A research institute surveys sewers for one city's drainage authority. It needs to know how much sediment lies in large pipes while they stay in service. Nobody can walk them at these depths, and closing them for a survey isn't possible.

It needs a measuring float that drifts down the sewer with the flow. The float records water depth and sediment height against distance, and is lifted out at a manhole downstream. Two people carry it and lower it end-on by rope. They may set it by hand for each pipe. The water carries silt, grit and rags. The crew may release any stowed part by mistake on dry ground, and nothing may break. A 14 mm rope will be spliced to the stern.

| Need | Target or limit |
|---|---|
| Number | 1 a year |
| Pipe bore | 700 to 2,000 mm |
| Water depth | 120 to 220 mm in the smallest pipe, 900 mm in the largest |
| Flow | up to 1 m/s |
| Uncertainty of depth and sediment height | 10 mm |
| Distance resolution | 25 mm or finer |
| Survey | 5 km a day, 10 h on one charge, 12 V |
| Manhole | 600 mm clear |
| Stowed length | 2.3 m at most |
| Mass | 32 kg at most |
| Drifting against the wall | 0.3 m/s without damage |
| Hanging from either end | twice its own weight |
| Protection of electrics | IP67 |

The designer's answer:

## What the two extreme pipes ask

I budget 24 kg, but adding up the pieces gives nearer 28 kg, so I use 28 kg for loads. On two 160 mm pipes that gives a draught of about 70 mm.

- **700 mm pipe, 120 mm of water:** only 50 mm lies between the level of the hulls' underside and the pipe's lowest line.
- **2,000 mm pipe, 900 mm of water:** the crown is 1,100 mm above the surface and the bed 900 mm below it.
- **Hanging:** 2 × 28 kg × 9.81 = 550 N on one eye.
- **Wall touch at 0.3 m/s:** ½ × 28 × 0.3² = 1.3 J.

## Touch the crown and the bed, and float between them

| Choice | Taken | Alternative | Why it loses |
|---|---|---|---|
| Sensing | wheels on two trailing arms | echo sounder | 50 mm of water below the hulls' level lies in the blind zone of ordinary sounders |
| Buoyancy | two closed pipes, 260 mm apart | one pipe | 31 litres for 28 kg floats almost awash, and blocks the lower arm |
| Lower arm | 1,240 mm, free to 66° | flatter, at 40° | needs 1,560 mm, so it stows at 2.35 m |
| Centring | four rods that swing out | fixed 2 m fender | can't pass a 600 mm manhole |

Both arms turn about one axis, 290 mm above the underside. The upper arm is 865 mm long, and its wheel reaches about 1,145 mm above the water. At 66° the lower roller reaches about 1,000 mm below it. In the largest pipe these tubes cover depths of 860 to 1,000 mm. For other depths a tube of another length goes into the same socket.

## Light on the pipe, safe when dropped

Two elastic cords lift the upper arm. I estimate 3 to 8 N at the crown, set by sliding their clamp. A viscous damper slows the arm if it is freed.

The lower arm falls by its weight. Its two solid aluminium discs weigh 0.42 kg each and press with 5 N under water. The flooded tube and the axle bring this to an estimated 6 to 7 N.

Dropped dry, the discs fall 1.02 m and bring 8.4 J; the whole arm brings about 11 J. A hydraulic absorber takes it over 13.6 mm: 11 / 0.0136 = 0.8 kN. I estimate 200 MPa in the tube, against a yield of 240 MPa, even with a 380 mm plug bonded into its root. But 0.8 kN is the mean, and a peak one fifth higher brings 240 MPa, so the absorber's peak force must be known before release, or the tube and its socket made larger in diameter, since the plug already fills the root. This needs a drop test.

A sprung hook catches the rising lower arm. Since 11 J can also injure a bearer's leg or foot, a thumb screw pins this hook whenever the float is above ground. It enters only a hook that is fully shut. Six turns back free the hook before the float is lowered, and leave the screw in its thread. Until the screw is in again after lifting out, legs and feet stay from under the arm. A latch holds the folded upper one.

## Turning angles into millimetres

Each arm is clamped to the 12 mm end of a shaft, which runs at 15 mm in two sealed 6002 bearings. A lip seal faces the water. A bellows coupling drives a potentiometer one to one, inside a can sealed by an O-ring. The bodies of the sensors stand still, so their cables don't flex.

The sensor's 0.1% of 340° is 0.34°. In the smallest pipe this is 7 mm at the bed roller and 5 mm at the crown wheel. Sediment height needs both, so the worst sum is 12 mm. Each sensor therefore needs a calibration table.

A tilt sensor on the logger board takes the float's pitch out of both angles. A surge of 9.81 × sin 0.5° = 0.09 m/s² reads as half a degree, so the logger averages the tilt.

Ten magnets of alternating polarity in a 125 mm crown disc pass two Hall latches. They give 20 counts a turn: π × 125 / 20 = 19.6 mm. The two channels also show direction, so surging cancels.

## Staying in mid-pipe

Each rod's clamp slides out 120 mm on a square tube. The rod then swings up to 60°, and a fore rod reaches 170 + 120 + 902 × sin 60° = 1,071 mm from the middle.

Two rods share a wall touch. A fore rod bends at 0.14 N/mm and takes 13 N, or 12 N m at its clamp. That is 122 MPa in a 10 mm rod. Friction alone would leave this torque to a hand-tight nut, so 36 face teeth carry it. They try to part with 0.8 kN, against the nut's 1.25 kN. A fore rod that touches alone takes √2 times as much: 172 MPa, and 1.1 kN at the teeth, so the nut's pull must be measured.

## Making one

One float a year pays for no moulds or dies. Stock sections, laser-cut plate and plain turning and milling cover nearly everything.

| Pieces | Material | Process and what it asks |
|---|---|---|
| Hulls | PVC sewer pipe | sawn; turned plugs suit the narrowest bore, and adhesive fills the rest |
| Noses | PA12 | sintered, since the leaning cone has no simple blank |
| Bands | stainless 304 | laser-cut flat, ears folded, then rolled |
| Cross bars, stow hook and its lug | stainless 304 | laser-cut; bars and lug are welded |
| Rod holders, swivels, caps | stainless 304 | turned, then milled |
| Guide rods, arm tubes | aluminium 6061-T6 | sawn and cross-drilled |
| Frame rails | aluminium 6063-T6 angle | sawn, drilled, welded to end bars |
| Cheeks, levers, bow eye's plate | aluminium 6061-T6 | milled from plate |
| Housings, cans | aluminium 6061-T6 | turned; each can in one piece has no seam |
| Crown discs | acetal | turned; magnet seats drilled |
| Battery case | aluminium 5052-H32 | cut, folded, welded; rim milled |

Bought parts include the IP67 logger box, two 6 V 4 Ah batteries, sensors, damper, absorber, seals, connectors and eye bolts. The stern hook has a 20 mm ring for the 14 mm rope.

## Wires past a moving arm

Only the distance lead crosses a moving joint. It leaves the upper arm near its root, hangs in a slack loop and plugs into a post at the front of the frame. Fixed cables carry the signal on to the logger. The charging socket is keyed unlike the data socket.

## Building and opening it

1. Foam and plugs close the hulls, the hull bands slide on, and the noses follow with their bow bands.
2. The cross bars tie the hulls together.
3. Each sensor unit is built on its cheek, then the head is closed by stop pins and a top plate.
4. The frame, carrying head, logger and battery, is screwed down onto the guide blocks.
5. Guide rods, arms, cables and cords follow.

Six screws free a sensor can, and two hold each arm tube in its socket. The battery charges with its lid shut.

## Verdicts

| Target | Verdict |
|---|---|
| 1 a year | met; no moulds or dies |
| Pipes and depths | reach in the largest is met by geometry: about 1,145 mm up and 1,000 mm down, for 1,100 and 900 mm. Passage of the smallest isn't shown: the hull bands clear the 700 mm pipe by 11 mm at 120 mm depth, but only centred, level and at the estimated draught; trim and side play are still to be worked out |
| Flow 1 m/s | to be tested; adrift, the float moves with the water |
| 10 mm uncertainty | to be tested; 12 mm worst sum before calibration. Half a degree of pitch shifts the bed roller by 1,240 × sin 0.5° = 11 mm, so the tilt sensor corrects both arms; its own 0.1° leaves 2 mm, and surging disturbs it. The draught, which water depth needs, and the roller's sinking into soft silt must be added to the sum |
| Distance resolution | met, 19.6 mm a count against 25 mm; slip is to be tested |
| 5 km, 10 h, 12 V | met: 4 Ah / 0.059 A = 68 h nominal; 5 km in 10 h needs a flow of 0.14 m/s |
| 600 mm manhole | to be tested; the folded section fits a 562 mm circle, but an eye at the height of the end bars lies an estimated 45 mm above the centre of mass and 430 mm along from it, so the float hangs from it tilted by 6°. The crown wheel folds down 165 mm from the hulls' stern ends and 1,360 mm from their bow ends. The stern eye stays at that height, above the stowed lower arm, and the float needs at most 562 + 165 × sin 6° = 579 mm. At the bow the same tilt would ask up to 1,360 × sin 6° = 142 mm more than the 562, and hands in the shaft. The bow eye therefore sits 45 mm lower, on a plate that hangs from the fore end bar. Its hole is drilled once a trial assembly has been weighed for the height of its centre of mass; an error of 10 mm tilts the float by 1.3° and asks 562 + 1,360 × sin 1.3° = 593 mm. Both ways of hanging are to be tried in a 600 mm ring |
| Stowed length | met, 2.03 m of 2.3 m |
| 32 kg | to be weighed; estimate 24 to 28 kg |
| Wall touch | to be tested; 122 MPa in the rod, 172 MPa if one touches alone |
| Hanging load | to be tested; the bow eye's plate sees 550 × 34 = 19 N m, or 58 MPa, at its lower screws; the fore end bar bends with 275 × 94 = 26 N m and twists with 550 × 45 / 2 = 12 N m, together about 105 MPa at its screw holes, but the hulls hang by the grip of their bands, whose bolt torque has yet to be calculated |
| Dry release | to be tested; little margin in the lower tube, and the head's two feet must share the blow |
| 14 mm rope | met, 20 mm ring |
| IP67 | to be tested |
| Silt, grit and rags | to be tested; lip seals and loose wheel bushes face the grit, but rags can wind round the axles, and no guard is in the model yet |

Some limits stay open. The arms trail one way and have no overload release, so the rope may slow or stop the float but must not haul it upstream with the arms out. In water 1 m deep, drag lifts the roller at an estimated 0.55 m/s relative to the water, which limits towing and holding back. In the smallest pipe at 120 mm depth, more than about 45 mm of sediment grounds the hull bands. The institute must say whether it can work within these limits; if not, the arms need an overload release, the roller more force on the bed and the hulls less draught.

design.py (build123d, millimetres) builds the pieces and their assembly, and ends with product, the parts list, where each made piece names the folder of its shop programs. Its other words: bodies: what moves as one, the first standing still; joins: how the copies of a body hold; joints: a tree, each at 0 in the pose drawn; after: joints that move first; holds_by: the pair that keeps a setting, or hand, or load; stops: copies that meet at the end of a range; followers: pushed along until they touch; springs: their two ends; cables: drawn only; order: each copy with the way it comes from, and how far; show: about six seconds of the product at work; comes_out: pulls right out; yearly: how many are made in a year; spec: the ratings, loads, sizes and flows of such a product; drives: what moves each axis; tools: tool points with their payload; balances: it walks, flies, swims or balances. Part 1 of 4:

FILE: design.py
"""Sewer sediment measuring float: a drifting catamaran with two angle-sensed feeler arms.

x runs aft from the nose tips, y across, z up from the underside of the hull bands.
"""
from math import asin, atan2, ceil, cos, degrees, hypot, radians, sin, sqrt, tan
from typing import NamedTuple

from build123d import *


# ---------------------------------------------------------------- hulls
HULL_D, HULL_WALL, HULL_WALL_MOST, HULL_L = 160, 4, 4.6, 1520  # EN 1401 pipe 160 x 4, whose bore is 150.8 to 152.4
HULL_Y = 130  # middle plane to each hull's axis
PLUG_D = HULL_D - 2 * HULL_WALL_MOST - 0.4  # enters the narrowest bore; gap-filling adhesive takes up the rest
PLUG_FLANGE, PLUG_SPIGOT = 3, 20
PLUG_HOLLOW_D, PLUG_HOLLOW, BULKHEAD_T = 143, 19, 3
CORE_D, CORE_L = 150, 150  # closed-cell foam behind the bow, where a hull would be holed
NOSE_L, NOSE_COLLAR, NOSE_LEAN = 240, 15, 52  # the tip leans inboard
NOSE_WALL, NOSE_SPIGOT, NOSE_SPIGOT_D = 3, 18, PLUG_HOLLOW_D - 0.6
NOSE_ROWS = [(0, 6), (2, 14), (6, 22), (13, 29), (24, 35), (40, 41), (65, 49), (90, 56), (135, 67), (180, 76), (225, 82.5)]  # from the tip, radius
NOSE_ROOM = [(3, 5), (5, 12), (9, 20), (15, 26), (25, 32), (41, 38), (66, 46), (90, 53), (135, 64), (180, 73), (225, 79.5)]

# ---------------------------------------------------------------- bands
BAND_W, BAND_T, BAND_BEND, BAND_FLAT = 30, 1.2, 1.2, 2
LINER_T, LINER_SQUEEZE, LINER_W, LINER_ANGLE = 2, 0.2, 28, 357
LINER_R = (HULL_D - LINER_SQUEEZE) / 2
BAND_R = HULL_D / 2 + LINER_T - LINER_SQUEEZE
HULL_Z = BAND_R + BAND_T
BOW_BAND_X, BOW_GAP, BOW_EAR, BOW_BOLT = 305, 4, 110, 98  # ear and bolt above the hull's axis
STRAP_ANGLE, STRAP_LAP = 14, 13
STRAP_L = BOW_BAND_X - BAND_W / 2 - NOSE_L + STRAP_LAP
BAND_EAR, BAND_BOLT, BAND_HOLE = 99, 90, 8.4  # ear and bolt above the hull's axis
BAND_TAKE_UP, BAND_BOLT_L = 5, 50  # the nut draws the inboard ear toward the saddle
BAND_BLOCK_L, BAND_BLOCK_H, BAND_BLOCK_T = 28, 14, 10  # backs that ear down to its fold
EAR_CORNER = 4

# ---------------------------------------------------------------- cross bars and side guides
STATIONS = FORE, AFT = 656, 1360
BAR_L, BAR_W, BAR_T, BAR_Z = 290, 30, 5, 184
BAR_TOP = BAR_Z + BAR_T
TAB_W, TAB_OUT = 30, 5  # carries the stow lug
SADDLE_L, SADDLE_W = 20, 18
BAND_GAP = SADDLE_W + BAND_TAKE_UP
BLOCK_L, BLOCK_W, BLOCK_H, BLOCK_Y, BLOCK_PITCH = 36, 30, 15, 88, 16
RIGGER_W, RIGGER_WALL, RIGGER_X = 10, 1.5, 9.5  # square tube, which can't roll in its grooves
RIGGER_L, RIGGER_PLAY, RIGGER_TRAVEL = 320, 0.2, 120  # under the clamp boss all the way
RIGGER_NOTCH, RIGGER_PLUG = 1.5, 3  # one end is notched to the holder, and a plug shuts the other
RIGGER_STOP_DROP = 1.5  # the stop screws have button heads and sit below the tube's middle, clear of the fallen lower arm
RIGGER_Z = BAR_TOP + RIGGER_W / 2
HOLDER_D, HOLDER_BELOW, HOLDER_Y = 20, 16, 170
LOCK_D, LOCK_Z, LOCK_H = 22, 11, 10  # the cap under the wing nut, from the pitch plane of its teeth
# Hirth teeth between cap and holder set each rod in steps of 10 degrees, and can't jump while the nut is down.
# A touch on the wall at 0.3 m/s puts 12 N m on them, which lifts with 0.8 kN against the 1.25 kN of a hand-tight nut.
TEETH, TOOTH_ANGLE, TOOTH_CREST, LOCK_RECESS = 36, 60, 0.4, 1
ROD_D, ROD_DROP, FORE_ROD_L, AFT_ROD_L = 10, 11, 920, 990
ROD_PLAY = 0.5  # the rods slide through swivel and holder with their powder coat on
ROD_PIN_D, ROD_PIN_L, ROD_PIN_AT = 3, 16, 8  # spring pin ISO 8752 across the forward end, so that no drag can draw a rod out
# Drawn aft and swung out, the rods reach the wall of a 2000 pipe: 170 + 120 + 902 x sin 60 = 1070 from the middle. Outrigger and rod slide to fill the steps.
ROD_SWING = 60
ROD_STUB = round(ROD_PIN_AT + ROD_PIN_D / 2 + sqrt(HOLDER_D ** 2 - (ROD_D + ROD_PLAY) ** 2) / 2, 1)  # where the pin meets the holder
SWIVEL_D, SWIVEL_HEAD_D, SWIVEL_BELOW, SWIVEL_ABOVE, SWIVEL_L, SWIVEL_THREAD = 8, 15, 8, 20.5, 45, 14.5  # from the rod's axis
SWIVEL_PLAY, SQUARE, SQUARE_PLAY, SQUARE_L = 0.2, 10, 0.1, 8  # the square keys the cap to the swivel
FORE_TILT, AFT_TILT = 5.5, 1  # at which the holders are welded on
# station, side, tilt, and the length that is set by hand ahead of the holder
GUIDES = [(FORE, -1, FORE_TILT, 140), (FORE, 1, FORE_TILT, 120), (AFT, -1, AFT_TILT, 460), (AFT, 1, AFT_TILT, 590)]
KNOB_Y = (-32, 0)  # fore and aft
BOSS_D, BOSS_WAIST, BOSS_H, BOSS_RIM = 28, 16, 40, 8
BOSS_Z = BAR_TOP + RIGGER_W
KNOB_D, KNOB_H, KNOB_STUD = 31, 16, 55

# ---------------------------------------------------------------- frame
FRAME_X, FRAME_L, FRAME_W = 620, 764, 220
RAIL, RAIL_T, RAIL_Z = 40, 3, BAR_TOP + BLOCK_H
RAIL_HOLE_D, RAIL_HOLE_PITCH, RAIL_HOLE_Z = 6.6, 12, 24  # a pair in each upright, over each cross bar
DECK = RAIL_Z + RAIL_T
FRAME_END = FRAME_X + FRAME_L
END_T, END_H, END_L = 8, RAIL - RAIL_T, FRAME_W - 2 * RAIL_T
EYE_Z = 226
# The bow eye is at the height of the centre of mass, so that the float hangs straight; its plate has room for a hole 10 mm higher or lower
BOW_EYE_Z, EYE_PLATE_W, EYE_PLATE_T, EYE_PLATE_EDGE = 181, 40, 8, 22
EYE_D, EYE_WIRE, EYE_COLLAR, EYE_THREAD = 45, 10, 25, 17  # DIN 580 M10
HOOK_R, HOOK_WIRE, HOOK_SHANK, HOOK_BEND, HOOK_LIFT = 25, 13, 27, 235, 10
HOOK_RING_BORE, HOOK_RING_WIRE, HOOK_RING_AT = 20, 8, 39  # takes the rope's eye splice
ROPE_D, SPLICE_D = 14, 19
CATCH_W, CATCH_T, CATCH_PIVOT, CATCH_LUG_R = 8, 0.8, (13, -9), 3
RIVET_D, RIVET_GRIP, RIVET_HEAD_D, RIVET_HEAD_H = 3, 8, 5.2, 1.8
BAIL_D, BAIL_R, BAIL_Z = 10, 25, 354
BAIL_Y = END_L / 2 - BAIL_D / 2

# ---------------------------------------------------------------- head
PIVOT_X, PIVOT_Z = 748, 290
CHEEK_T, CHEEK_Y = 12, 40  # to the outer face
CHEEK_FORE, CHEEK_AFT, CHEEK_TOP, CHEEK_NOSE, CHEEK_NOSE_H = 52, 54, 60, 100, 24
FOOT_L, FOOT_T, FOOT_OUT, FOOT_PITCH, FOOT_BOLT_Y, CHEEK_PITCH = 140, 6, 105, 122, 88, 70
FOOT_WINDOW, FOOT_WINDOW_Y, CHEEK_ARCH = (76, 44), 70, (44, 26)
CHEEK_BOTTOM = PIVOT_Z - DECK - FOOT_T
CHEEK_MID = CHEEK_Y - CHEEK_T / 2
TOP_L, TOP_T, TOP_Z = 220, 8, PIVOT_Z + CHEEK_TOP
TOP_X = PIVOT_X - CHEEK_NOSE
TOP_SCREWS = (-34, 32)  # from the pivot
SLOT_W, SLOT_L, GROOVE_W, GROOVE_DEPTH = 31, 174, 14, 2.5
BAIL_X = TOP_X - BAIL_D / 2  # the bail leans on the top plate
CAN_D, CAN_L, CAN_WALL, CAN_EDGE = 100, 100, 3, 2
CAN_BORE = CAN_D - 2 * CAN_WALL
CAN_MOUTH, CAN_MOUTH_L, CAN_LEAD_IN = 96, 12, 3  # wider than the O-ring, which so passes the screw holes untouched
SCALLOP_R = CAN_D / 2 + 2  # in each rail, under the can
CAN_SCREW_AT, CAN_SCREW_ANGLES = 8, range(15, 360, 60)
CAN_CABLE_AT, CAN_CABLE_HOLE = 60, 12.2  # for a gland M12 x 1.5, which stands inward, so that only its lock nut is outside
CAN_NUT_SEAT_D, CAN_NUT_SEAT, CAN_RING_SEAT_D = 22, 1.2, 18  # spot faces on both sides of the wall, for the lock nut and the sealing ring
CAN_GLAND_FLATS, CAN_GLAND_H, CAN_GLAND_THREAD = 15, 21, 7
SHEATH_END = CAN_BORE / 2 - CAN_GLAND_H - 1
# The bearing housing is measured outward from the cheek's outer face
HOUSING_D, HOUSING_L, PILOT_D, PILOT_L = CAN_BORE - 0.1, 24, 40, 24
HOUSING_STEP_D, HOUSING_STEP_L = CAN_MOUTH - 0.1, CAN_MOUTH_L - 0.5
HOUSING_SCREWS = (30, range(60, 360, 120))  # radius, angles
HOUSING_POCKETS, POCKET_D, POCKET_DEPTH = (26, range(30, 360, 60)), 14, 17  # they lighten it from the dry side
BEARING_BORE, BEARING_D, BEARING_W, BEARING_RING_D, BEARING_AT = 15, 32, 9, 20.4, (-12, 11)  # 6002-2RS
SHOULDER_D, WEB_D = 28, 20
SEAL_D, SEAL_W, SEAL_SEAT = 26, 7, 7.5  # DIN 3760 15 x 26 x 7, its open side and main lip toward the water
CLIP_AT = BEARING_AT[1] + BEARING_W + 0.1  # with end play
CLIP_T, CLIP_GROOVE_D, CLIP_GROOVE_W = 1.2, 33.7, 1.3  # DIN 472 32 x 1.2
ORING_BORE, ORING_CORD, ORING_AT, ORING_GROOVE_W = 90, 2.5, 19, 3.4
SHAFT_FROM, TRACK_D, COLLAR_D, STUB_D, STUB_AT, STUB_L = 1 - CHEEK_Y, 14.97, 18, 5.98, 36, 12
SEAT_D, SEAT_TO = 15.01, 22  # k6 in the inner rings
HUB_BORE, SHAFT_D = 12, 11.97  # in the lever and the damper; the key seat clears the seal's lip
RAMP_D, RAMP_L = 13, 2.5  # the lever's shoulder, and the cone that opens the lip
DAMPER_D, DAMPER_H, DAMPER_HUB, DAMPER_FLAT, DAMPER_EAR, DAMPER_EAR_T = 63, 11.3, 20, 1.5, 13, 1.6
DAMPER_SCREWS = (38, (90, 270))
KEY_W, KEY_L, KEY_SEAT, KEYWAY_TO = 4, 10, 2.5, 7.8  # DIN 6885 A 4 x 4 x 10
COUPLING_D, COUPLING_L, COUPLING_AT, COUPLING_HUB = 19, 22, 40, 7
SET_SCREWS = [(0, COUPLING_D / 2, z) for z in (COUPLING_HUB / 2, COUPLING_L - COUPLING_HUB / 2)]
PILLARS, PILLAR_L = (38, range(0, 360, 120)), 40
PLATE_T, PLATE_AT = 3, HOUSING_L + PILLAR_L
SENSOR_D, SENSOR_L, SENSOR_PILOT, SENSOR_SHAFT, SENSOR_OUTLET = 36.5, 18, 19, 13, 26  # servo size 15
SENSOR_SCREWS = (14, range(60, 360, 120))
SENSOR_AT, SENSOR_OUTLET_Z = PLATE_AT + PLATE_T, 8
PIN_D, PIN_L, PIN_SEAT_D, BUFFER_D, BUFFER_BORE, BUFFER_L = 10, 70, 10.1, 26, 9.6, 27
PIN_DEPTH = PIN_L / 2 - (CHEEK_Y - CHEEK_T) + 0.2

# ---------------------------------------------------------------- arms
class Arm(NamedTuple):
    angle: float  # from the horizontal, as it stands
    swing: float  # to its other stop
    offset: float  # of the tube from the pivot
    root: float  # where the socket begins
    length: float  # to the wheel's axle


# As drawn they span a 700 pipe with little water up to a 2000 pipe half full; for other depths a tube of another length goes into the socket.
UPPER, LOWER = Arm(82, 76, 70, 0, 865), Arm(3, 70.5, 88, -12, 1240)
LEVER_AT, LEVER_T, LEVER_HUB, LEVER_EAR, LEVER_TAIL, LEVER_PAD = 2, 12, 15, 28, 46, 10
LEVER_SLIT, PINCH_AT, TAIL_CONTACT = 3, 17, 38
SOCKET_D, SOCKET_L, SOCKET_BORE, SOCKET_FLOOR = 22, 130, 16.1, 50
TANG_L, TANG_SCREWS, TUBE_SCREWS, TUBE_PLUG_L = 43, (10, 32), (65, 95), 55
TUBE_D, TUBE_WALL = 16, 2
LEAD_EXIT, LEAD_HOLE, VENT_AT = 155, 6, 480  # in the side, where a tube is least stressed; the lower tube floods, and its hole is a vent
# The lower arm swings free down to 66 degrees, its angle in a 2000 pipe half full; only beyond that does its socket meet the absorber.
# Dropped dry it brings 11 J: 0.8 kN at the absorber, and 200 MPa in its tube, whose root the long plug strengthens. Dropped afloat it brings 0.4 J.
FREE_ANGLE, LOWER_PLUG_L = 66, 380
ABSORBER_D, ABSORBER_L, ABSORBER_STROKE, ABSORBER_ROD, ABSORBER_CAP, ABSORBER_SKIRT = 14, 66, 14, 4, 12, 1  # M14 x 1.5
ABSORBER_LEAN, ABSORBER_DROP, ABSORBER_LUG_W, ABSORBER_LUG_T = 12, 32, 25, 8  # under the fore cross bar, in line with the socket's thrust
END_D, END_W, END_BACK, END_NOSE, END_SPIGOT, END_WAY = 25, 16, 40, 12, 25, 4
BUSH_BORE, BUSH_D, BUSH_L, BUSH_FLANGE, BUSH_T = 10, 12, 7, 18, 1
JOURNAL_D, JOURNAL_L = 9.8, 18.5  # play for wet, silty running
AXLE_D, AXLE_L, AXLE_THREAD, AXLE_CHAMFER = 8, 88, 14.5, 0.8  # M8 at both ends
WASHER_T = 1.6  # ISO 7089 M8
ROLLER_D, CROWN_D, CROWN_T, DISC_HUB, DISC_HUB_D, DISC_BORE, DISC_EDGE = 100, 125, 10, 20, 26, 8.1, 3
DISC_AT = JOURNAL_L / 2 + WASHER_T
# The magnets face north and south by turns. Two Hall latches, half a magnet's pitch apart, give two channels in quadrature:
# 20 counts a turn, each of 19.6 mm, up or down as the wheel turns.
MAGNET_R, MAGNET_D, MAGNET_T, MAGNETS, PICKUP_D, PICKUP_L = 28, 6, 3, 10, 6, 14
PICKUP_SPREAD, MAGNET_COVER_D = 180 / MAGNETS, 66
LEAD_D, PICKUP_LEAD_D, LEAD_ROOT = 3, 1.2, 1
LEAD_SLOT_W, LEAD_SLOT_AT, LEAD_SLOT_DEPTH = 4, 34.5, 10.5  # the pick-ups' side leads are joined to one four-core lead in this channel, which is then filled with epoxy
CLAMP_AT, CLAMP_T, CLAMP_BAR, CLAMP_FRONT, CLAMP_BACK, CLAMP_STEM = 338, 15, 116, 25, 24, 28
CORD_D, CORD_AHEAD, CORD_TOP_Y, CORD_FOOT_Y = 8, 15, 48, 70
CORD_HOLE, FERRULE_D, FERRULE_SEAT_D, FERRULE_SEAT = 9.5, 13, 13.5, 9.5
UPRIGHT_CONTACT = 40  # where the socket meets its buffer

# ---------------------------------------------------------------- posts and stowing
POST_T, POST_W, POST_NOTCH, POST_SCREWS = 15, 40, 18, (13, 11)
POST_PAD_D, POST_PAD_T = 12, 4
FINGER_L, FINGER_W, FINGER_T = 37, 12, 3
FINGER_Y, HORN_Y, HORN_H = -21, -27, 22  # the thumb screw stands clear of the arm's way
KEEPER_Y, FINGER_RECESS, FINGER_SHUT = 14.5, 1.2, 90  # the folded arm lifts the finger's recess over the keeper's head
KEEPER_R = KEEPER_Y - FINGER_Y
NECK_D, NECK_L, NECK_HEAD_D, NECK_HEAD_H, NECK_THREAD, NECK_PLAY = 5.5, 3.2, 8.5, 2.4, 6, 0.2  # shoulder screw DIN 923 M4 x 3
GUIDE_POST, GUIDE_POST_WALL, GUIDE_POST_H, GUIDE_POST_X, GUIDE_POST_Y = 25, 2, 100, 1214, -30
GUIDE_FOOT, GUIDE_FOOT_T = 33, 6
# The stow hook hangs over the lower arm, and is measured across and up from its own pivot
STOW_T, STOW_R, STOW_TOE, STOW_RAMP, STOW_SHANK, STOW_OPEN = 3, 45, 6, 21, 10, 24  # its seat is an arc about the pivot, so the arm can't pull it open
STOW_RING, STOW_RING_D, STOW_RING_BORE, STOW_STOP_R, STOW_BOSS_R = (53, 26), 32, 24, 16, 9
STOW_LOCK, STOW_LOCK_L, STOW_LOCK_TURNS = (-28, 6), 8, 5  # a thumb screw in the lug pins the shut hook above ground; drawn backed off by these turns, its tip is flush with the lug, and in use a sixth turn clears the hook
STOW_EAR = [(STOW_LOCK[0] - 7, STOW_LOCK[1] + z, 4) for z in (-7, 7)]  # round that screw, on lug and hook alike
LUG_T, LUG_X = 4, AFT - BAR_W / 2 - TAB_OUT  # to its aft face
FORK_W, FORK_LEG, FORK_TOP, FORK_FLARE = TUBE_D + 2, 8, -27, 12
SPRING_D, SPRING_WIRE, SPRING_HOLE, SPRING_EDGE, SPRING_Y, SPRING_Z = 10, 1, 3, 4.5, 40, (-26, 14)  # on the lug and on the hook
STOW_PAD_D, STOW_PAD_T = 20, 6
JUNCTION_T, JUNCTION_Y, JUNCTION_SOCKET_X, JUNCTION_HEAD, JUNCTION_TOP = 30, 47.5, 10, 95, 131
JUNCTION_SCREWS, JUNCTION_AFT = (8, 21), 6
LEAD_SOCKET_Z, LEAD_THREAD, LEAD_FLANGE, LEAD_PLUG_L = 117, 6.5, 3, 28
PORT_X, PORT_DEPTH, PORT_THREAD, PORT_PLUG_D = 14, 20, 6, 24  # M20 x 1.5 in the far face, through which the sockets' leads are joined

# ---------------------------------------------------------------- logger box and battery case
BOX_X, BOX_L, BOX_W, BOX_H, BOX_WALL, BOX_CORNER = 1040, 336, 208, 103, 4, 4
BOX_SCREWS, BOX_BOSS = [(x, y) for x in (-98, 98) for y in (-87, 87)], 14
BOX_RIB, BOX_RIB_W, BOX_RIB_INSET = 1.5, 6, 6  # a raised frame on each end wall
KNOCKOUTS = [(30, 39, 42), (30, 39, 32), (74, 59, 18), (103, 59, 20), (126, 42, 18), (74, 22, 18), (103, 22, 20)]  # from the middle, height, diameter
DIMPLES, DIMPLE_Z = (19, 120, 150), 81
BOX_GLANDS = [(-70, 48), (70, 48), (-22, 72)]  # front wall: y, height
BOX_SOCKET, BOX_SUPPLY = (22, 72), (148, 60)  # in plain wall, clear of the knock-outs
BOX_GASKET_T, BOX_GASKET_FREE, BOX_GASKET_W = 5, 7, 8
BOX_LIP = 2  # inside the gasket: it backs it, and the lid is screwed down onto it
LID_RIM, LID_H, LID_INSET, LID_WALL = 6, 14, 9, 3
TRAY_L, TRAY_W, TRAY_T, TRAY_Z, DESICCANT_X = 272, 132, 3, 10, 112
TRAY_WINDOWS = [(-104, 42, 96), (0, 134, 106), (DESICCANT_X, 24, 62)]  # middle, length, width
TRAY_SCREWS = [(x, y) for x in (-128, 128) for y in (-58, 58)]
BOARD_L, BOARD_W, BOARD_T, BOARD_LIFT = 160, 100, 1.6, 10  # Eurocard
BOARD_HOLES = [(x, y) for x in (-75, 75) for y in (-45, 45)]
BOARD_Z = DECK + TRAY_Z + TRAY_T + BOARD_LIFT
SIGNAL_PLUGS = {"J2": (-68, -30), "J3": (-68, 30), "J4": (-68, -10)}  # upper angle, lower angle, distance
SERIAL_PLUG = (-68, 10)  # three poles, so that no sensor's lead fits it
TILT_AT, TILT_SIZE = (0, 0), (16, 11, 5)
SUPPLY_PLUG, PLUG_H, PLUG_PITCH = (62, 38), 10, 2.5
HOLE_M16 = 16.2
CASE_X, CASE_L, CASE_W, CASE_H, CASE_T = 1256, 72, 200, 118, 2
CASE_RIM_W, CASE_RIM_T, CASE_GASKET_T, CASE_GASKET_FREE, CASE_LID_T = 11.5, 6, 2, 3, 4
CASE_LID_Z = DECK + CASE_H + CASE_RIM_T + CASE_GASKET_T
CASE_LID_EDGE, CASE_LID_SCREW_L, CASE_STOP_D = 5, 10, 7  # each screw draws the lid down on a boss, so the gasket is squeezed by a third and no more
CASE_LID_SCREWS = [(x * (CASE_L / 2 - CASE_LID_EDGE), y) for x in (-1, 1) for y in (-68, 0, 68)] + [(0, y * (CASE_W / 2 - CASE_LID_EDGE)) for y in (-1, 1)]
CASE_SPIGOT, CASE_SPIGOT_PLAY, CASE_SPIGOT_CORNER = 4, 0.3, 12.5  # the rim reaches down between the walls, and keeps the screw holes blind
CORNER_BAR, CORNER_BAR_L, CORNER_RIVETS = 6, 88, (8, 82)  # the sides seat on these bars, which back the corner welds
CORNER_BAR_Z = CASE_H - CORNER_BAR_L
CORNER_BARS = [(x * (CASE_L / 2 - CASE_T - CORNER_BAR / 2), y * (CASE_W / 2 - CASE_T - CORNER_BAR / 2)) for x in (-1, 1) for y in (-1, 1)]
CASE_SCREWS = [(x, y) for x in (-16, 16) for y in (-82, 82)]
CASE_PORTS = CASE_GLAND, CASE_SOCKET, CASE_VENT = (-15, 100), (15, 100), (0, 78)  # in the far wall: x, height
SWITCH_AT = (10, 53)
BATTERY_L, BATTERY_W, BATTERY_H, TERMINAL_AT, TERMINAL_H = 47, 70, 101, (-14, 24), 6
CRADLE_T, CRADLE_Z, LID_PAD = 20, 45, (24, 60, 25)
FUSE_Y, FUSE_L, FUSE_W, FUSE_H, FUSE_LEAD_Z = 78, 26, 11, 22, 5
BLOCK_X, BLOCK_SIZE, BLOCK_SCREWS, BLOCK_SOCKET = 838, (56, 64, 24), [(-20, 24), (20, -16)], (6, -13)
CABLE_PLUG_L, SOCKET_FLANGE, SOCKET_THREAD = 42, 4, 10

# ---------------------------------------------------------------- fasteners
PITCH = {3: 0.5, 4: 0.7, 5: 0.8, 6: 1, 8: 1.25, 10: 1.5, 11: 1, 12: 1.5, 14: 1.5, 16: 1.5, 20: 1.5}
CLEAR = {3: 3.4, 4: 4.5, 5: 5.5, 6: 6.6, 10: 11}
HEX_KEY = {3: 2.5, 4: 3, 5: 4, 6: 5, 8: 6}
CAP_HEAD = {3: 5.5, 4: 7, 5: 8.5, 6: 10, 8: 13}
BUTTON_HEAD = {3: (5.7, 1.65), 4: (7.6, 2.2), 5: (9.5, 2.75), 6: (10.5, 3.3)}
NUT = {5: (8, 4.7, 6.2), 6: (10, 5.2, 7), 8: (13, 6.8, 9.2), 10: (16, 8.4, 8.4), 12: (18, 5, 5), 14: (21, 7, 7)}  # across flats, plain height, height with insert; M12 and M14 are thin lock nuts
SINK_M6 = 13.44  # ISO 10642 M6
WASHER_M5 = (5.3, 10, 1)  # ISO 7089
DRILL_POINT = 118

UP, DOWN, AFTWARD, FORWARD, FAR, NEAR = (0, 0, 1), (0, 0, -1), (1, 0, 0), (-1, 0, 0), (0, 1, 0), (0, -1, 0)
ON_BASE, HANGING = (Align.CENTER, Align.CENTER, Align.MIN), (Align.CENTER, Align.CENTER, Align.MAX)


# ================================================================ features
class Bore(NamedTuple):
    at: tuple
    way: tuple
    d: float
    depth: float  # of the full diameter
    thread: float = 0  # tapped length; d is then the major diameter
    sink: float = 0  # countersink


def tapped(at, way, d, length):
    return Bore(at, way, d, length + 2 * PITCH[d], length)


def tapped_through(at, way, d, wall):
    return tapped(at, way, d, wall + 2.5 * PITCH[d])


def drill(bores):
    """Cuts drilled, tapped and countersunk holes in the piece that is being built."""
    for b in bores:
        core = (b.d - PITCH[b.d] if b.thread else b.d) / 2
        mouth = [(b.sink / 2, 0), (b.d / 2, (b.sink - b.d) / 2)] if b.sink else [(b.d / 2, 0)]
        wall = [(b.d / 2, b.thread), (core, b.thread)] if b.thread else []
        point = b.depth + core / tan(radians(DRILL_POINT / 2))
        side = Plane(b.at, z_dir=b.way)
        with BuildSketch(Plane(b.at, x_dir=side.x_dir, z_dir=-side.y_dir)) as section:
            Polygon((0, 0), *mouth, *wall, (core, b.depth), (0, point), align=None)
        revolve(section.sketch, Axis(b.at, b.way), mode=Mode.SUBTRACT)


def outline(corners, plane=Plane.XY):
    """A sketch through (x, y) or (x, y, corner radius)."""
    with BuildSketch(plane) as flat:
        Polygon(*[c[:2] for c in corners], align=None)
        for c in corners:
            if len(c) > 2:
                fillet(flat.vertices().sort_by_distance((c[0], c[1], 0))[0], c[2])
    return flat.sketch


def turned(profile, mode=Mode.ADD):
    """Revolves (radius, z) corners about z in the piece that is being built."""
    revolve(outline(profile, Plane.XZ), Axis.Z, mode=mode)


def hexagon(flats, z, height, mode=Mode.ADD):
    with BuildSketch(Plane.XY.offset(z)) as flat:
        RegularPolygon(flats / 2, 6, major_radius=False)
    extrude(flat.sketch, height, mode=mode)


def polar(radius, angles, z=0):
    return [(radius * cos(radians(a)), radius * sin(radians(a)), z) for a in angles]


def at(origin, z_dir=UP, x_dir=None):
    return Plane(origin, x_dir=x_dir, z_dir=z_dir).location


# ================================================================ places
def arm_frame(arm, swing=0):
    """x along the arm, y from the pivot toward the tube, z out along the arm's own shaft."""
    a = radians(arm.angle - swing if arm is UPPER else -arm.angle - swing)
    return at((PIVOT_X, 0, PIVOT_Z), NEAR if arm is UPPER else FAR, (cos(a), 0, sin(a)))


def on_arm(arm, u, v=0, w=0, swing=0):
    """A point u along the arm and v beside its tube."""
    return tuple((arm_frame(arm, swing) * Pos(u, arm.offset + v, w)).position)


def arm_height(arm, x, swing=0):
    a, b = on_arm(arm, 0, swing=swing), on_arm(arm, 100, swing=swing)
    return a[2] + (b[2] - a[2]) * (x - a[0]) / (b[0] - a[0])


def cord_ends(side):
    return Vector(BAIL_X, side * CORD_FOOT_Y, BAIL_Z), Vector(on_arm(UPPER, CLAMP_AT + CLAMP_T - FERRULE_SEAT - (FERRULE_SEAT_D - CORD_HOLE) / 2 / tan(radians(DRILL_POINT / 2)), CORD_AHEAD, -side * CORD_TOP_Y))


STOP_PINS = [on_arm(UPPER, UPRIGHT_CONTACT, (SOCKET_D + BUFFER_D) / 2),
             on_arm(LOWER, LEVER_HUB + BUFFER_D / 2, -LOWER.offset - TAIL_CONTACT, swing=LOWER.swing)]
ABSORBER_LUG = Pos(FORE, 0, BAR_Z) * Rot(0, -ABSORBER_LEAN, 0)
ABSORBER_SEAT = ABSORBER_LUG * at((0, 0, -ABSORBER_DROP), AFTWARD)
ABSORBER_GAP = (arm_frame(LOWER, FREE_ANGLE - LOWER.angle).inverse() * ABSORBER_SEAT).position.Y - LOWER.offset - (SOCKET_D + ABSORBER_CAP) / 2
ABSORBER = ABSORBER_SEAT * Pos(0, 0, ABSORBER_GAP / sin(radians(FREE_ANGLE + ABSORBER_LEAN)))  # the middle of its cap, as its lock nut sets it
STOW_X = LUG_X - LUG_T - (NECK_L - STOW_T) / 2  # the hook's aft face
STOW_Z = arm_height(LOWER, STOW_X) - TUBE_D / 2 / cos(radians(LOWER.angle)) + STOW_R
SPRING_ENDS = Vector(LUG_X - LUG_T / 2, SPRING_Y, STOW_Z + SPRING_Z[0]), Vector(STOW_X - STOW_T / 2, SPRING_Y, STOW_Z + SPRING_Z[1])
SPRING_L = round((SPRING_ENDS[1] - SPRING_ENDS[0]).length, 1)
NOTCH_FLOOR = round(arm_height(UPPER, FRAME_END + POST_T / 2 - POST_PAD_D / 3, UPPER.swing) - TUBE_D / 2 - POST_PAD_T - DECK, 1)
POST_H = round(NOTCH_FLOOR + POST_PAD_T + TUBE_D + 3)
CORD_L = round((cord_ends(1)[1] - cord_ends(1)[0]).length, 1)


# ================================================================ hulls
def make_hull_tube():
    with BuildPart() as tube:
        with BuildSketch(Plane.YZ):
            Circle(HULL_D / 2)
            Circle(HULL_D / 2 - HULL_WALL, mode=Mode.SUBTRACT)
        extrude(amount=HULL_L)
    return tube.part


def flanged_plug():
    """The flange lies on the pipe's end, at z = 0."""
    r, flange = PLUG_D / 2, HULL_D / 2
    turned([(0, -PLUG_FLANGE), (flange - 1, -PLUG_FLANGE), (flange, 1 - PLUG_FLANGE), (flange, 0), (r, 0), (r, PLUG_SPIGOT - 1), (r - 1, PLUG_SPIGOT), (0, PLUG_SPIGOT)])


def make_stern_plug():
    with BuildPart() as plug:
        flanged_plug()
        with Locations((0, 0, PLUG_SPIGOT)):
            Cylinder(PLUG_HOLLOW_D / 2, PLUG_HOLLOW, align=HANGING, mode=Mode.SUBTRACT)
    return plug.part


def make_bulkhead():
    with BuildPart() as cup:
        flanged_plug()
        with Locations((0, 0, PLUG_SPIGOT - BULKHEAD_T)):
            Cylinder(PLUG_HOLLOW_D / 2, PLUG_SPIGOT + PLUG_FLANGE, align=HANGING, mode=Mode.SUBTRACT)
    return cup.part


def make_foam_core():
    with BuildPart() as core:
        with BuildSketch(Plane.YZ):
            Circle(CORE_D / 2)
        extrude(amount=CORE_L)
    return core.part


def nose_sections(rows):
    sections = []
    for x, radius in rows:
        with BuildSketch(Plane.YZ.offset(x - NOSE_L)) as section:
            with Locations((NOSE_LEAN * (1 - x / (NOSE_L - NOSE_COLLAR)), 0)):
                Circle(radius)
        sections.append(section.sketch)
    return sections


def make_nose():
    """A sealed chamber ahead of the bulkhead; its origin is the middle of the bulkhead's front face."""
    with BuildPart() as nose:
        loft(nose_sections(NOSE_ROWS))
        loft(nose_sections(NOSE_ROOM), mode=Mode.SUBTRACT)
        collar, spigot, bore = NOSE_ROWS[-1][1], NOSE_SPIGOT_D / 2, NOSE_SPIGOT_D / 2 - NOSE_WALL
        room = NOSE_ROOM[-1][1]
        revolve(outline([(-NOSE_COLLAR, room), (-NOSE_COLLAR, collar), (0, collar), (0, spigot), (NOSE_SPIGOT - 1, spigot), (NOSE_SPIGOT, spigot - 1),
                         (NOSE_SPIGOT, bore), (-NOSE_WALL, bore), (-NOSE_WALL - 2, room - 2), (-NOSE_COLLAR + 1, room - 2)]), Axis.X)
        for turn in (0, 180):  # beds for the straps of the bow band
            spread = degrees((BAND_W / 2 + 0.5) / BAND_R)
            bed = outline([(-STRAP_LAP - 0.5, BAND_R - 0.1), (1, BAND_R - 0.1), (1, collar + 1), (-STRAP_LAP - 0.5, collar + 1)])
            revolve(bed.rotate(Axis.X, turn - STRAP_ANGLE - spread), Axis.X, 2 * spread, mode=Mode.SUBTRACT)
    return nose.part


# ================================================================ bands
def band_opening(gap):
    """The angle from the top at which the rolled part of a band ends."""
    reach = BAND_R + BAND_BEND + BAND_T
    return degrees(asin((gap / 2 + BAND_BEND + BAND_T) / hypot(reach, BAND_FLAT)) + atan2(BAND_FLAT, reach))


def band_section(gap, ear):
    """A ring with two upright ears, seen along the hull."""
    a = radians(band_opening(gap))
    out, on = Vector(sin(a), cos(a)), Vector(-cos(a), sin(a))
    knee = out * (BAND_R + BAND_T + BAND_BEND) + on * BAND_FLAT
    with BuildSketch(Plane.YZ.offset(-BAND_W / 2)) as section:
        with BuildLine():
            for side in (-1, 1):
                flip = lambda p: (side * p.X, p.Y)
                for radius, bend in ((BAND_R, BAND_BEND + BAND_T), (BAND_R + BAND_T, BAND_BEND)):
                    Line(flip(out * radius), flip(knee - out * bend))
                    RadiusArc(flip(knee - out * bend), flip(knee - Vector(bend, 0)), side * bend)
                    Line(flip(knee - Vector(bend, 0)), flip(Vector(knee.X - bend, ear)))
                Line((side * gap / 2, ear), (side * (gap / 2 + BAND_T), ear))
            for radius in (BAND_R, BAND_R + BAND_T):
                ThreePointArc((-radius * sin(a), radius * cos(a)), (0, -radius), (radius * sin(a), radius * cos(a)))
        make_face()
    return section.sketch


def make_hull_band():
    with BuildPart() as band:
        extrude(band_section(BAND_GAP, BAND_EAR), BAND_W, dir=AFTWARD)
        fillet(band.edges().filter_by(Axis.Y).group_by(Axis.Z)[-1], EAR_CORNER)
        drill([Bore((0, -BAND_GAP, BAND_BOLT), FAR, BAND_HOLE, 2 * BAND_GAP)])
    return band.part


def make_bow_band():
    with BuildPart() as band:
        extrude(band_section(BOW_GAP, BOW_EAR), BAND_W, dir=AFTWARD)
        fillet(band.edges().filter_by(Axis.Y).group_by(Axis.Z)[-1], EAR_CORNER)
        spread = degrees(BAND_W / 2 / BAND_R)
        strap = outline([(-BAND_W / 2 - STRAP_L, BAND_R), (-BAND_W / 2, BAND_R), (-BAND_W / 2, BAND_R + BAND_T), (-BAND_W / 2 - STRAP_L, BAND_R + BAND_T)])
        for turn in (0, 180):
            revolve(strap.rotate(Axis.X, turn - STRAP_ANGLE - spread), Axis.X, 2 * spread)
        drill([Bore((0, -SADDLE_W, BOW_BOLT), FAR, CLEAR[6], 2 * SADDLE_W)])
    return band.part


BAND_BLOCK_BORES = [Bore((0, 0, BAND_BLOCK_T), DOWN, BAND_HOLE, BAND_BLOCK_T + 1)]


def make_band_block():
    with BuildPart() as block:
        Box(BAND_BLOCK_L, BAND_BLOCK_H, BAND_BLOCK_T, align=ON_BASE)
        drill(BAND_BLOCK_BORES)
    return block.part


def make_band_liner():
    with BuildPart() as liner:
        strip = outline([(-LINER_W / 2, LINER_R), (LINER_W / 2, LINER_R), (LINER_W / 2, LINER_R + LINER_T), (-LINER_W / 2, LINER_R + LINER_T)])
        revolve(strip.rotate(Axis.X, 270 - LINER_ANGLE / 2), Axis.X, LINER_ANGLE)
    return liner.part


# ================================================================ cross bars and side guides
BLOCK_BOLT_Y = [side * (BLOCK_Y + k * BLOCK_PITCH / 2) for side in (-1, 1) for k in (-1, 1)]
BAR_BORES = [tapped_through((0, y, BAR_T), DOWN, 5, BAR_T) for y in (*BLOCK_BOLT_Y, *KNOB_Y)]


def make_cross_bar():
    with BuildPart() as bar:
        w, end, tab = BAR_W / 2, BAR_L / 2, TAB_W / 2
        half = [(w, end, 2), (-w, end, 2), (-w, tab + TAB_OUT), (-w - TAB_OUT, tab)]
        extrude(outline(half + [(x, -y, *r) for x, y, *r in half[::-1]]), BAR_T, dir=UP)
        drill(BAR_BORES)
    return bar.part


SADDLE_BORES = [tapped_through((BAND_GAP / 2, BAND_BOLT, SADDLE_L / 2), FORWARD, 8, SADDLE_W)]


def saddle_outline():
    with BuildSketch() as flat:
        with Locations((BAND_GAP / 2, 0)):
            Rectangle(SADDLE_W, BAR_Z - HULL_Z, align=(Align.MAX, Align.MIN))
        Circle(BAND_R, mode=Mode.SUBTRACT)
    return flat.sketch


def make_saddle():
    """Its origin is on the hull's axis; the band's outboard ear is bolted against its +x face."""
    with BuildPart() as saddle:
        extrude(saddle_outline(), SADDLE_L)
        drill(SADDLE_BORES)
    return saddle.part


BLOCK_BORES = [Bore((0, k * BLOCK_PITCH / 2, BLOCK_H), DOWN, CLEAR[5], BLOCK_H + 1) for k in (-1, 1)]


def make_guide_block():
    """Upside down: the two grooves guide the outriggers on the cross bar."""
    with BuildPart() as block:
        Box(BLOCK_L, BLOCK_W, BLOCK_H, align=ON_BASE)
        with Locations(*[(side * RIGGER_X, 0, BLOCK_H) for side in (-1, 1)]):
            Box(RIGGER_W + RIGGER_PLAY, BLOCK_W, RIGGER_W + RIGGER_PLAY, align=HANGING, mode=Mode.SUBTRACT)
        drill(BLOCK_BORES)
    return block.part


def round_bar(d, length):
    with BuildPart() as bar:
        Cylinder(d / 2, length, align=ON_BASE)
        chamfer(bar.edges().filter_by(GeomType.CIRCLE), 1)
    return bar.part


RIGGER_FROM = HOLDER_D / 2 - RIGGER_NOTCH
RIGGER_IN = HOLDER_Y + BLOCK_Y - BLOCK_W / 2 - BUTTON_HEAD[3][0] / 2
RIGGER_OUT = HOLDER_Y - BLOCK_Y + BLOCK_W / 2 + BUTTON_HEAD[3][0] / 2 + RIGGER_TRAVEL
RIGGER_BORES = [tapped_through((-RIGGER_STOP_DROP, RIGGER_W / 2, z), NEAR, 3, RIGGER_W) for z in (RIGGER_IN, RIGGER_OUT)]


def make_outrigger():
    """Its origin is on the holder's axis; two screws in its side meet the guide blocks at the ends of its travel."""
    with BuildPart() as tube:
        with BuildSketch(Plane.XY.offset(RIGGER_FROM)):
            RectangleRounded(RIGGER_W, RIGGER_W, RIGGER_WALL)
            Rectangle(RIGGER_W - 2 * RIGGER_WALL, RIGGER_W - 2 * RIGGER_WALL, mode=Mode.SUBTRACT)
        extrude(amount=RIGGER_L)
        with Locations(at((0, 0, 0), AFTWARD)):
            Cylinder(HOLDER_D / 2, 2 * RIGGER_W, mode=Mode.SUBTRACT)
        drill(RIGGER_BORES)
    return tube.part


def holder_lift(tilt):
    """A tilted holder rests on two corners of its notch, and the weld fills the rest."""
    r, w = HOLDER_D / 2, RIGGER_W / 2
    return sqrt(r ** 2 - (w - w * tan(radians(tilt))) ** 2) - sqrt(r ** 2 - w ** 2)


ROD_BORES = [Bore((0, ROD_D / 2, ROD_PIN_AT), NEAR, ROD_PIN_D, ROD_D + 1)]


def guide_rod(length):
    with BuildPart() as rod:
        add(round_bar(ROD_D, length))
        drill(ROD_BORES)
    return rod.part


def make_fore_rod():
    return guide_rod(FORE_ROD_L)


def make_aft_rod():
    return guide_rod(AFT_ROD_L)


HOLDER_ROOF, HOLDER_TOP, HOLDER_BORE = ROD_D / 2 - ROD_DROP, LOCK_Z + TOOTH_CREST, SWIVEL_HEAD_D + SWIVEL_PLAY
TOOTH_SLOPE = tan(asin(tan(radians(90 / TEETH)) / tan(radians(TOOTH_ANGLE / 2))))  # the floors of all gaps meet on the axis, in the pitch plane


def tooth_gaps(pitch_plane):
    """Cuts a ring of Hirth teeth in the piece that is being built."""
    floor, depth = Vector(1, 0, -TOOTH_SLOPE).normalized(), 2
    flank = depth * tan(radians(TOOTH_ANGLE / 2))
    gap = extrude(outline([(0, 0), (flank, depth), (-flank, depth)], Plane(floor * (HOLDER_BORE / 2 - 1), x_dir=FAR, z_dir=floor)), (LOCK_D - HOLDER_BORE) / 2 + 2, mode=Mode.PRIVATE)
    with Locations(pitch_plane):
        with PolarLocations(0, TEETH):
            add(gap, mode=Mode.SUBTRACT)


def make_rod_holder():
    """Its origin is on the outrigger's axis; two crossing slots in its foot bound the rod's swing, and the rod is drawn against their roof."""
    with BuildPart() as holder:
        turned([(HOLDER_BORE / 2, -HOLDER_BELOW), (HOLDER_D / 2 - 0.5, -HOLDER_BELOW), (HOLDER_D / 2, 0.5 - HOLDER_BELOW), (HOLDER_D / 2, HOLDER_TOP), (HOLDER_BORE / 2, HOLDER_TOP)])
        with Locations(*[Location((0, 0, HOLDER_ROOF), (0, 0, k * ROD_SWING / 2)) for k in (-1, 1)]):
            Box(2 * HOLDER_D, ROD_D + ROD_PLAY, HOLDER_BELOW, align=HANGING, mode=Mode.SUBTRACT)
        tooth_gaps(Pos(0, 0, LOCK_Z))
    return holder.part


def make_rod_lock():
    """A cap that slides on the swivel's square; one turn of the wing nut lets its teeth out of the holder's."""
    r, recess = LOCK_D / 2, HOLDER_BORE / 2
    with BuildPart() as lock:
        turned([(0, LOCK_RECESS), (recess, LOCK_RECESS), (recess, -TOOTH_CREST), (r, -TOOTH_CREST), (r, LOCK_H - 0.5), (r - 0.5, LOCK_H), (0, LOCK_H)])
        Box(SQUARE, SQUARE, LOCK_H, align=ON_BASE, mode=Mode.SUBTRACT)
        tooth_gaps(Rot(180, 0, 180 / TEETH))
    return lock.part


SWIVEL_BORES = [Bore((-SWIVEL_HEAD_D / 2, 0, ROD_PLAY / 2), AFTWARD, ROD_D + ROD_PLAY, SWIVEL_HEAD_D + 1)]


def make_rod_swivel():
    """A draw bolt with its origin on the rod's axis; its wing nut clamps the rod and holds the teeth together."""
    head, r = SWIVEL_HEAD_D / 2, SWIVEL_D / 2
    with BuildPart() as swivel:
        turned([(0, -SWIVEL_BELOW), (head - 0.5, -SWIVEL_BELOW), (head, 0.5 - SWIVEL_BELOW), (head, SWIVEL_ABOVE), (r, SWIVEL_ABOVE), (r, SWIVEL_L - 0.8), (r - 0.8, SWIVEL_L), (0, SWIVEL_L)])
        with Locations((0, 0, SWIVEL_ABOVE)):
            Box(SQUARE - SQUARE_PLAY, SQUARE - SQUARE_PLAY, SQUARE_L, align=ON_BASE)
        drill(SWIVEL_BORES)
    return swivel.part


def make_clamp_boss():
    with BuildPart() as boss:
        Cylinder(BOSS_D / 2, BOSS_H, align=ON_BASE)
        chamfer(boss.edges().filter_by(GeomType.CIRCLE), 0.5)
        turned([(BOSS_WAIST / 2, BOSS_RIM), (BOSS_D, BOSS_RIM), (BOSS_D, BOSS_H - BOSS_RIM), (BOSS_WAIST / 2, BOSS_H - BOSS_RIM)], Mode.SUBTRACT)
        Cylinder(CLEAR[5] / 2, BOSS_H, align=ON_BASE, mode=Mode.SUBTRACT)
    return boss.part


ABSORBER_LUG_L = ABSORBER_DROP + ABSORBER_LUG_W / 2
ABSORBER_LUG_BORES = [tapped_through((-ABSORBER_LUG_T / 2, 0, -ABSORBER_DROP), AFTWARD, ABSORBER_D, ABSORBER_LUG_T)]


def make_absorber_lug():
    """Its origin is the middle of its mitred end, which is welded under the cross bar."""
    t, mitre = ABSORBER_LUG_T / 2, ABSORBER_LUG_T / 2 * tan(radians(ABSORBER_LEAN))
    with BuildPart() as lug:
        extrude(outline([(-t, -ABSORBER_LUG_L), (t, -ABSORBER_LUG_L), (t, -mitre), (-t, mitre)], Plane.XZ), ABSORBER_LUG_W / 2, both=True)
        drill(ABSORBER_LUG_BORES)
    return lug.part


LUG_BORES = [tapped_through((y, 0, LUG_T), DOWN, 4, LUG_T) for y in (0, STOW_STOP_R)] + [Bore((SPRING_Y, SPRING_Z[0], LUG_T), DOWN, SPRING_HOLE, LUG_T + 1), tapped_through((*STOW_LOCK, LUG_T), DOWN, 5, LUG_T)]


def make_stow_lug():
    """Its flared fork leads the rising arm onto the hook, and keeps it there."""
    inner, outer, edge = FORK_W / 2, FORK_W / 2 + FORK_LEG, STOW_STOP_R + STOW_BOSS_R
    leg = [(outer, -STOW_R, 6), (outer + FORK_FLARE / 2, 3 - STOW_R - FORK_FLARE, 2), (outer, -STOW_R - FORK_FLARE, 2), (inner, -STOW_R, 6), (inner, FORK_TOP, 4)]
    top, bottom, end = SPRING_Z[0] + SPRING_EDGE, SPRING_Z[0] - SPRING_EDGE, SPRING_Y + SPRING_EDGE + 1
    with BuildPart() as lug:
        extrude(outline([(-outer, FORK_TOP / 2, 6), *STOW_EAR, (edge, STOW_BOSS_R, 6), (edge, top, 3), (end, top, 2), (end, bottom, 2), (outer, bottom, 3),
                         *leg, *[(-y, z, r) for y, z, r in leg[::-1]]]), LUG_T, dir=UP)
        drill(LUG_BORES)
    return lug.part

def make_stow_hook():
    """A finger or a pole lifts its ring from above to drop the arm; the rising arm pushes its ramp aside, and the spring shuts it."""
    throat, back, boss, (ring_y, ring_z) = FORK_W / 2, FORK_W / 2 + STOW_SHANK, STOW_BOSS_R, STOW_RING
    edge, under = STOW_STOP_R + 7, ring_z - STOW_RING_D / 2
    with BuildPart() as hook:
        with BuildSketch() as flat:
            add(outline([(-STOW_TOE, 1 - STOW_R), (throat, 1 - STOW_R), (throat, FORK_TOP, 6), (-boss, -boss / 2, 6), *STOW_EAR, (ring_y - boss, ring_z + 3), (ring_y, under),
                         (edge, under, 3), (edge, -boss, 6), (back, -STOW_R, 6), (throat + 3, -STOW_R - STOW_RAMP, 2), (-STOW_TOE, -STOW_R - 2, 2)]))
            with BuildSketch(mode=Mode.SUBTRACT):  # the seat
                Circle(STOW_R)
                with Locations((throat, FORK_TOP - FORK_LEG)):
                    Rectangle(2 * FORK_W, STOW_R, align=(Align.MAX, Align.MAX), mode=Mode.INTERSECT)
            with Locations(STOW_RING):
                Circle(STOW_RING_D / 2)
                Circle(STOW_RING_BORE / 2, mode=Mode.SUBTRACT)
            fillet([flat.vertices().sort_by_distance(p)[0] for p in ((throat, -STOW_R, 0), (ring_y - STOW_RING_D / 2, ring_z, 0))], 3)
            Circle((NECK_D + NECK_PLAY) / 2, mode=Mode.SUBTRACT)
            SlotArc(CenterArc((0, 0), STOW_STOP_R, 0, -STOW_OPEN, mode=Mode.PRIVATE), NECK_D + NECK_PLAY, mode=Mode.SUBTRACT)
            with Locations(STOW_LOCK):
                Circle(CLEAR[5] / 2, mode=Mode.SUBTRACT)
            with Locations((SPRING_Y, SPRING_Z[1])):
                Circle(SPRING_HOLE / 2, mode=Mode.SUBTRACT)
        extrude(flat.sketch, STOW_T, dir=UP)
    return hook.part


# ================================================================ frame
FOOT_X, CHEEK_X = ([PIVOT_X + k * pitch / 2 for k in (-1, 1)] for pitch in (FOOT_PITCH, CHEEK_PITCH))


def along_rail(side, x):
    """The far rail is turned end for end."""
    return x - FRAME_X if side < 0 else FRAME_END - x


def rail_bores(side):
    holes = ([(x, y, 5) for x in STATIONS for y in BLOCK_BOLT_Y] + [(x, FOOT_BOLT_Y, 6) for x in FOOT_X]
             + [(BOX_X + x, y, 5) for x, y in BOX_SCREWS] + [(CASE_X + x, y, 5) for x, y in CASE_SCREWS])
    return ([Bore((along_rail(side, x), FRAME_W / 2 - y, 0), UP, CLEAR[d], RAIL_T + 1) for x, y, d in holes if y > 0]
            + [Bore((along_rail(side, x + k * RAIL_HOLE_PITCH / 2), 0, RAIL_HOLE_Z), FAR, RAIL_HOLE_D, RAIL_T + 1) for x in STATIONS for k in (-1, 1)])


def rail(side):
    with BuildPart() as angle:
        extrude(outline([(0, 0), (RAIL, 0), (RAIL, RAIL_T), (RAIL_T, RAIL_T), (RAIL_T, RAIL), (0, RAIL)], Plane.YZ), FRAME_L, dir=AFTWARD)
        with Locations(at((along_rail(side, PIVOT_X), 0, PIVOT_Z - RAIL_Z), FAR)):
            Cylinder(SCALLOP_R, RAIL_T, align=ON_BASE, mode=Mode.SUBTRACT)
        drill(rail_bores(side))
    return angle.part


def make_near_rail():
    return rail(-1)


def make_far_rail():
    return rail(1)


POST_BOLTS = [(y * POST_SCREWS[0], EYE_Z - DECK + z * POST_SCREWS[1]) for y in (-1, 1) for z in (-1, 1)]
FORE_END_HOLES = [(y, z, CLEAR[5]) for y, z in POST_BOLTS] + [(JUNCTION_Y, z, CLEAR[5]) for z in JUNCTION_SCREWS]
AFT_END_HOLES = [(0, EYE_Z - DECK, CLEAR[10])] + [(y, z, CLEAR[5]) for y, z in POST_BOLTS]


def end_bores(holes):
    return [Bore((0, y, z), AFTWARD, d, END_T + 1) for y, z, d in holes]


def end_bar(holes):
    with BuildPart() as bar:
        Box(END_T, END_L, END_H, align=(Align.MIN, Align.CENTER, Align.MIN))
        drill(end_bores(holes))
    return bar.part


def make_fore_end_bar():
    return end_bar(FORE_END_HOLES)


def make_aft_end_bar():
    return end_bar(AFT_END_HOLES)


EYE_PLATE_BORES = ([Bore((0, BOW_EYE_Z - DECK, EYE_PLATE_T), DOWN, CLEAR[10], EYE_PLATE_T + 1)]
                   + [tapped_through((y, z, EYE_PLATE_T), DOWN, 5, EYE_PLATE_T) for y, z in POST_BOLTS])


def make_eye_plate():
    """It hangs from the fore end bar and carries the bow eye."""
    w, bottom = EYE_PLATE_W / 2, BOW_EYE_Z - EYE_PLATE_EDGE - DECK
    with BuildPart() as plate:
        extrude(outline([(-w, bottom, 8), (w, bottom, 8), (w, END_H, 2), (-w, END_H, 2)]), EYE_PLATE_T, dir=UP)
        drill(EYE_PLATE_BORES)
    return plate.part


BAIL_H = BAIL_Z - DECK


def make_cord_bail():
    with BuildPart() as bail:
        with BuildLine():
            FilletPolyline((0, -BAIL_Y, 0), (0, -BAIL_Y, BAIL_H), (0, BAIL_Y, BAIL_H), (0, BAIL_Y, 0), radius=BAIL_R)
        with BuildSketch(Plane((0, -BAIL_Y, 0))):
            Circle(BAIL_D / 2)
        sweep()
    return bail.part


JUNCTION_BORES = ([tapped((0, z, JUNCTION_T / 2), FORWARD, 5, 16) for z in JUNCTION_SCREWS]
                  + [Bore((-PORT_X, LEAD_SOCKET_Z, 0), UP, 20, PORT_DEPTH, PORT_THREAD + 2.5),
                     Bore((JUNCTION_AFT, LEAD_SOCKET_Z, JUNCTION_T / 2), FORWARD, 11, JUNCTION_AFT + PORT_X / 2, LEAD_THREAD + 1.5),
                     Bore((-JUNCTION_SOCKET_X, JUNCTION_HEAD, JUNCTION_T / 2), FAR, 16, LEAD_SOCKET_Z - JUNCTION_HEAD, SOCKET_THREAD + 2.5)])


def junction_outline():
    """A leg that leans aft, with a head from which the distance plug hangs."""
    return outline([(0, 0), (0, 28), (-31, 28, 5.5), (-25, JUNCTION_HEAD, 5.5), (JUNCTION_AFT, JUNCTION_HEAD), (JUNCTION_AFT, JUNCTION_TOP, 3), (-32, JUNCTION_TOP, 5), (-48, 0, 3)])


def make_junction_post():
    with BuildPart() as post:
        extrude(junction_outline(), JUNCTION_T, dir=UP)
        drill(JUNCTION_BORES)
    return post.part


LATCH_POST_BORES = ([tapped_through((y, z, POST_T), DOWN, 5, POST_T) for y, z in POST_BOLTS]
                    + [tapped_through((0, EYE_Z - DECK, POST_T), DOWN, 10, POST_T), tapped((FINGER_Y, POST_H, POST_T / 2), NEAR, 5, 11),
                       tapped((KEEPER_Y, POST_H, POST_T / 2), NEAR, 4, NECK_THREAD + 2)])


def make_latch_post():
    """The folded upper arm lies in its notch."""
    w, n = POST_W / 2, POST_NOTCH / 2
    with BuildPart() as post:
        horn = [(-n, POST_H, 2), (HORN_Y, POST_H, 1), (HORN_Y, POST_H - HORN_H, 5), (-w, POST_H - 2 * HORN_H, 5)]
        extrude(outline([(-w, 0), (w, 0), (w, POST_H, 2), (n, POST_H, 2), (n, NOTCH_FLOOR, 2), (-n, NOTCH_FLOOR, 2), *horn]), POST_T, dir=UP)
        drill(LATCH_POST_BORES)
    return post.part


def finger_outline():
    with BuildSketch() as flat:
        SlotCenterPoint((FINGER_L / 2, 0), (FINGER_L, 0), FINGER_W)
        Circle(CLEAR[5] / 2, mode=Mode.SUBTRACT)
        SlotArc(CenterArc((0, 0), KEEPER_R, 0, 20, mode=Mode.PRIVATE), NECK_D + NECK_PLAY, mode=Mode.SUBTRACT)
    return flat.sketch


def make_latch_finger():
    """Its notch swings under the keeper's head, and opens only while the arm is pressed down."""
    with BuildPart() as finger:
        extrude(finger_outline(), FINGER_T, dir=UP)
        with Locations((KEEPER_R, 0, FINGER_T)):
            Cylinder(NECK_HEAD_D / 2 + NECK_PLAY, FINGER_RECESS, align=HANGING, mode=Mode.SUBTRACT)
    return finger.part


# ================================================================ head
FOOT_HOLES = [(k * pitch / 2, y) for k in (-1, 1) for pitch, y in ((CHEEK_PITCH, CHEEK_MID), (FOOT_PITCH, FOOT_BOLT_Y))]


def make_head_foot():
    inner, shoulder = CHEEK_Y - CHEEK_T - 4, FRAME_W / 2 - RAIL
    with BuildPart() as foot:
        half = [(CHEEK_FORE, inner, 3), (FOOT_L / 2, shoulder, 3), (FOOT_L / 2, FOOT_OUT, 3)]
        extrude(outline(half + [(-x, y, r) for x, y, r in half[::-1]]), FOOT_T, dir=UP)
        with Locations(*FOOT_HOLES):
            Cylinder(CLEAR[6] / 2, FOOT_T, align=ON_BASE, mode=Mode.SUBTRACT)
        with BuildSketch():
            with Locations((0, FOOT_WINDOW_Y)):
                RectangleRounded(*FOOT_WINDOW, 10)
        extrude(amount=FOOT_T, mode=Mode.SUBTRACT)
    return foot.part


def cheek_outline(up):
    """up is 1 for the near cheek and -1 for its mirror image."""
    nose, w, crown = CHEEK_TOP - CHEEK_NOSE_H, CHEEK_ARCH[0] / 2, CHEEK_ARCH[1] - CHEEK_BOTTOM
    arch = [(-w, -CHEEK_BOTTOM), (-w, crown, 12), (w, crown, 12), (w, -CHEEK_BOTTOM)]
    corners = [(-CHEEK_FORE, -CHEEK_BOTTOM), *arch, (CHEEK_AFT, -CHEEK_BOTTOM), (CHEEK_AFT, CHEEK_TOP), (-CHEEK_NOSE, CHEEK_TOP), (-CHEEK_NOSE, nose, 2), (-CHEEK_FORE, nose, 6.5)]
    return outline([(c[0], up * c[1], *c[2:]) for c in corners[::up]], Plane.XY.offset(-CHEEK_T))


def cheek_bores(up):
    return ([Bore(p, UP, CLEAR[5], CHEEK_T + 1) for p in polar(*HOUSING_SCREWS, -CHEEK_T)]
            + [tapped((x, up * CHEEK_TOP, -CHEEK_T / 2), (0, -up, 0), 5, 14) for x in TOP_SCREWS]
            + [tapped((x - PIVOT_X, -up * CHEEK_BOTTOM, -CHEEK_T / 2), (0, up, 0), 6, 16) for x in CHEEK_X])


def pin_seats(up):
    return [(x - PIVOT_X, up * (z - PIVOT_Z), -CHEEK_T) for x, _, z in STOP_PINS]
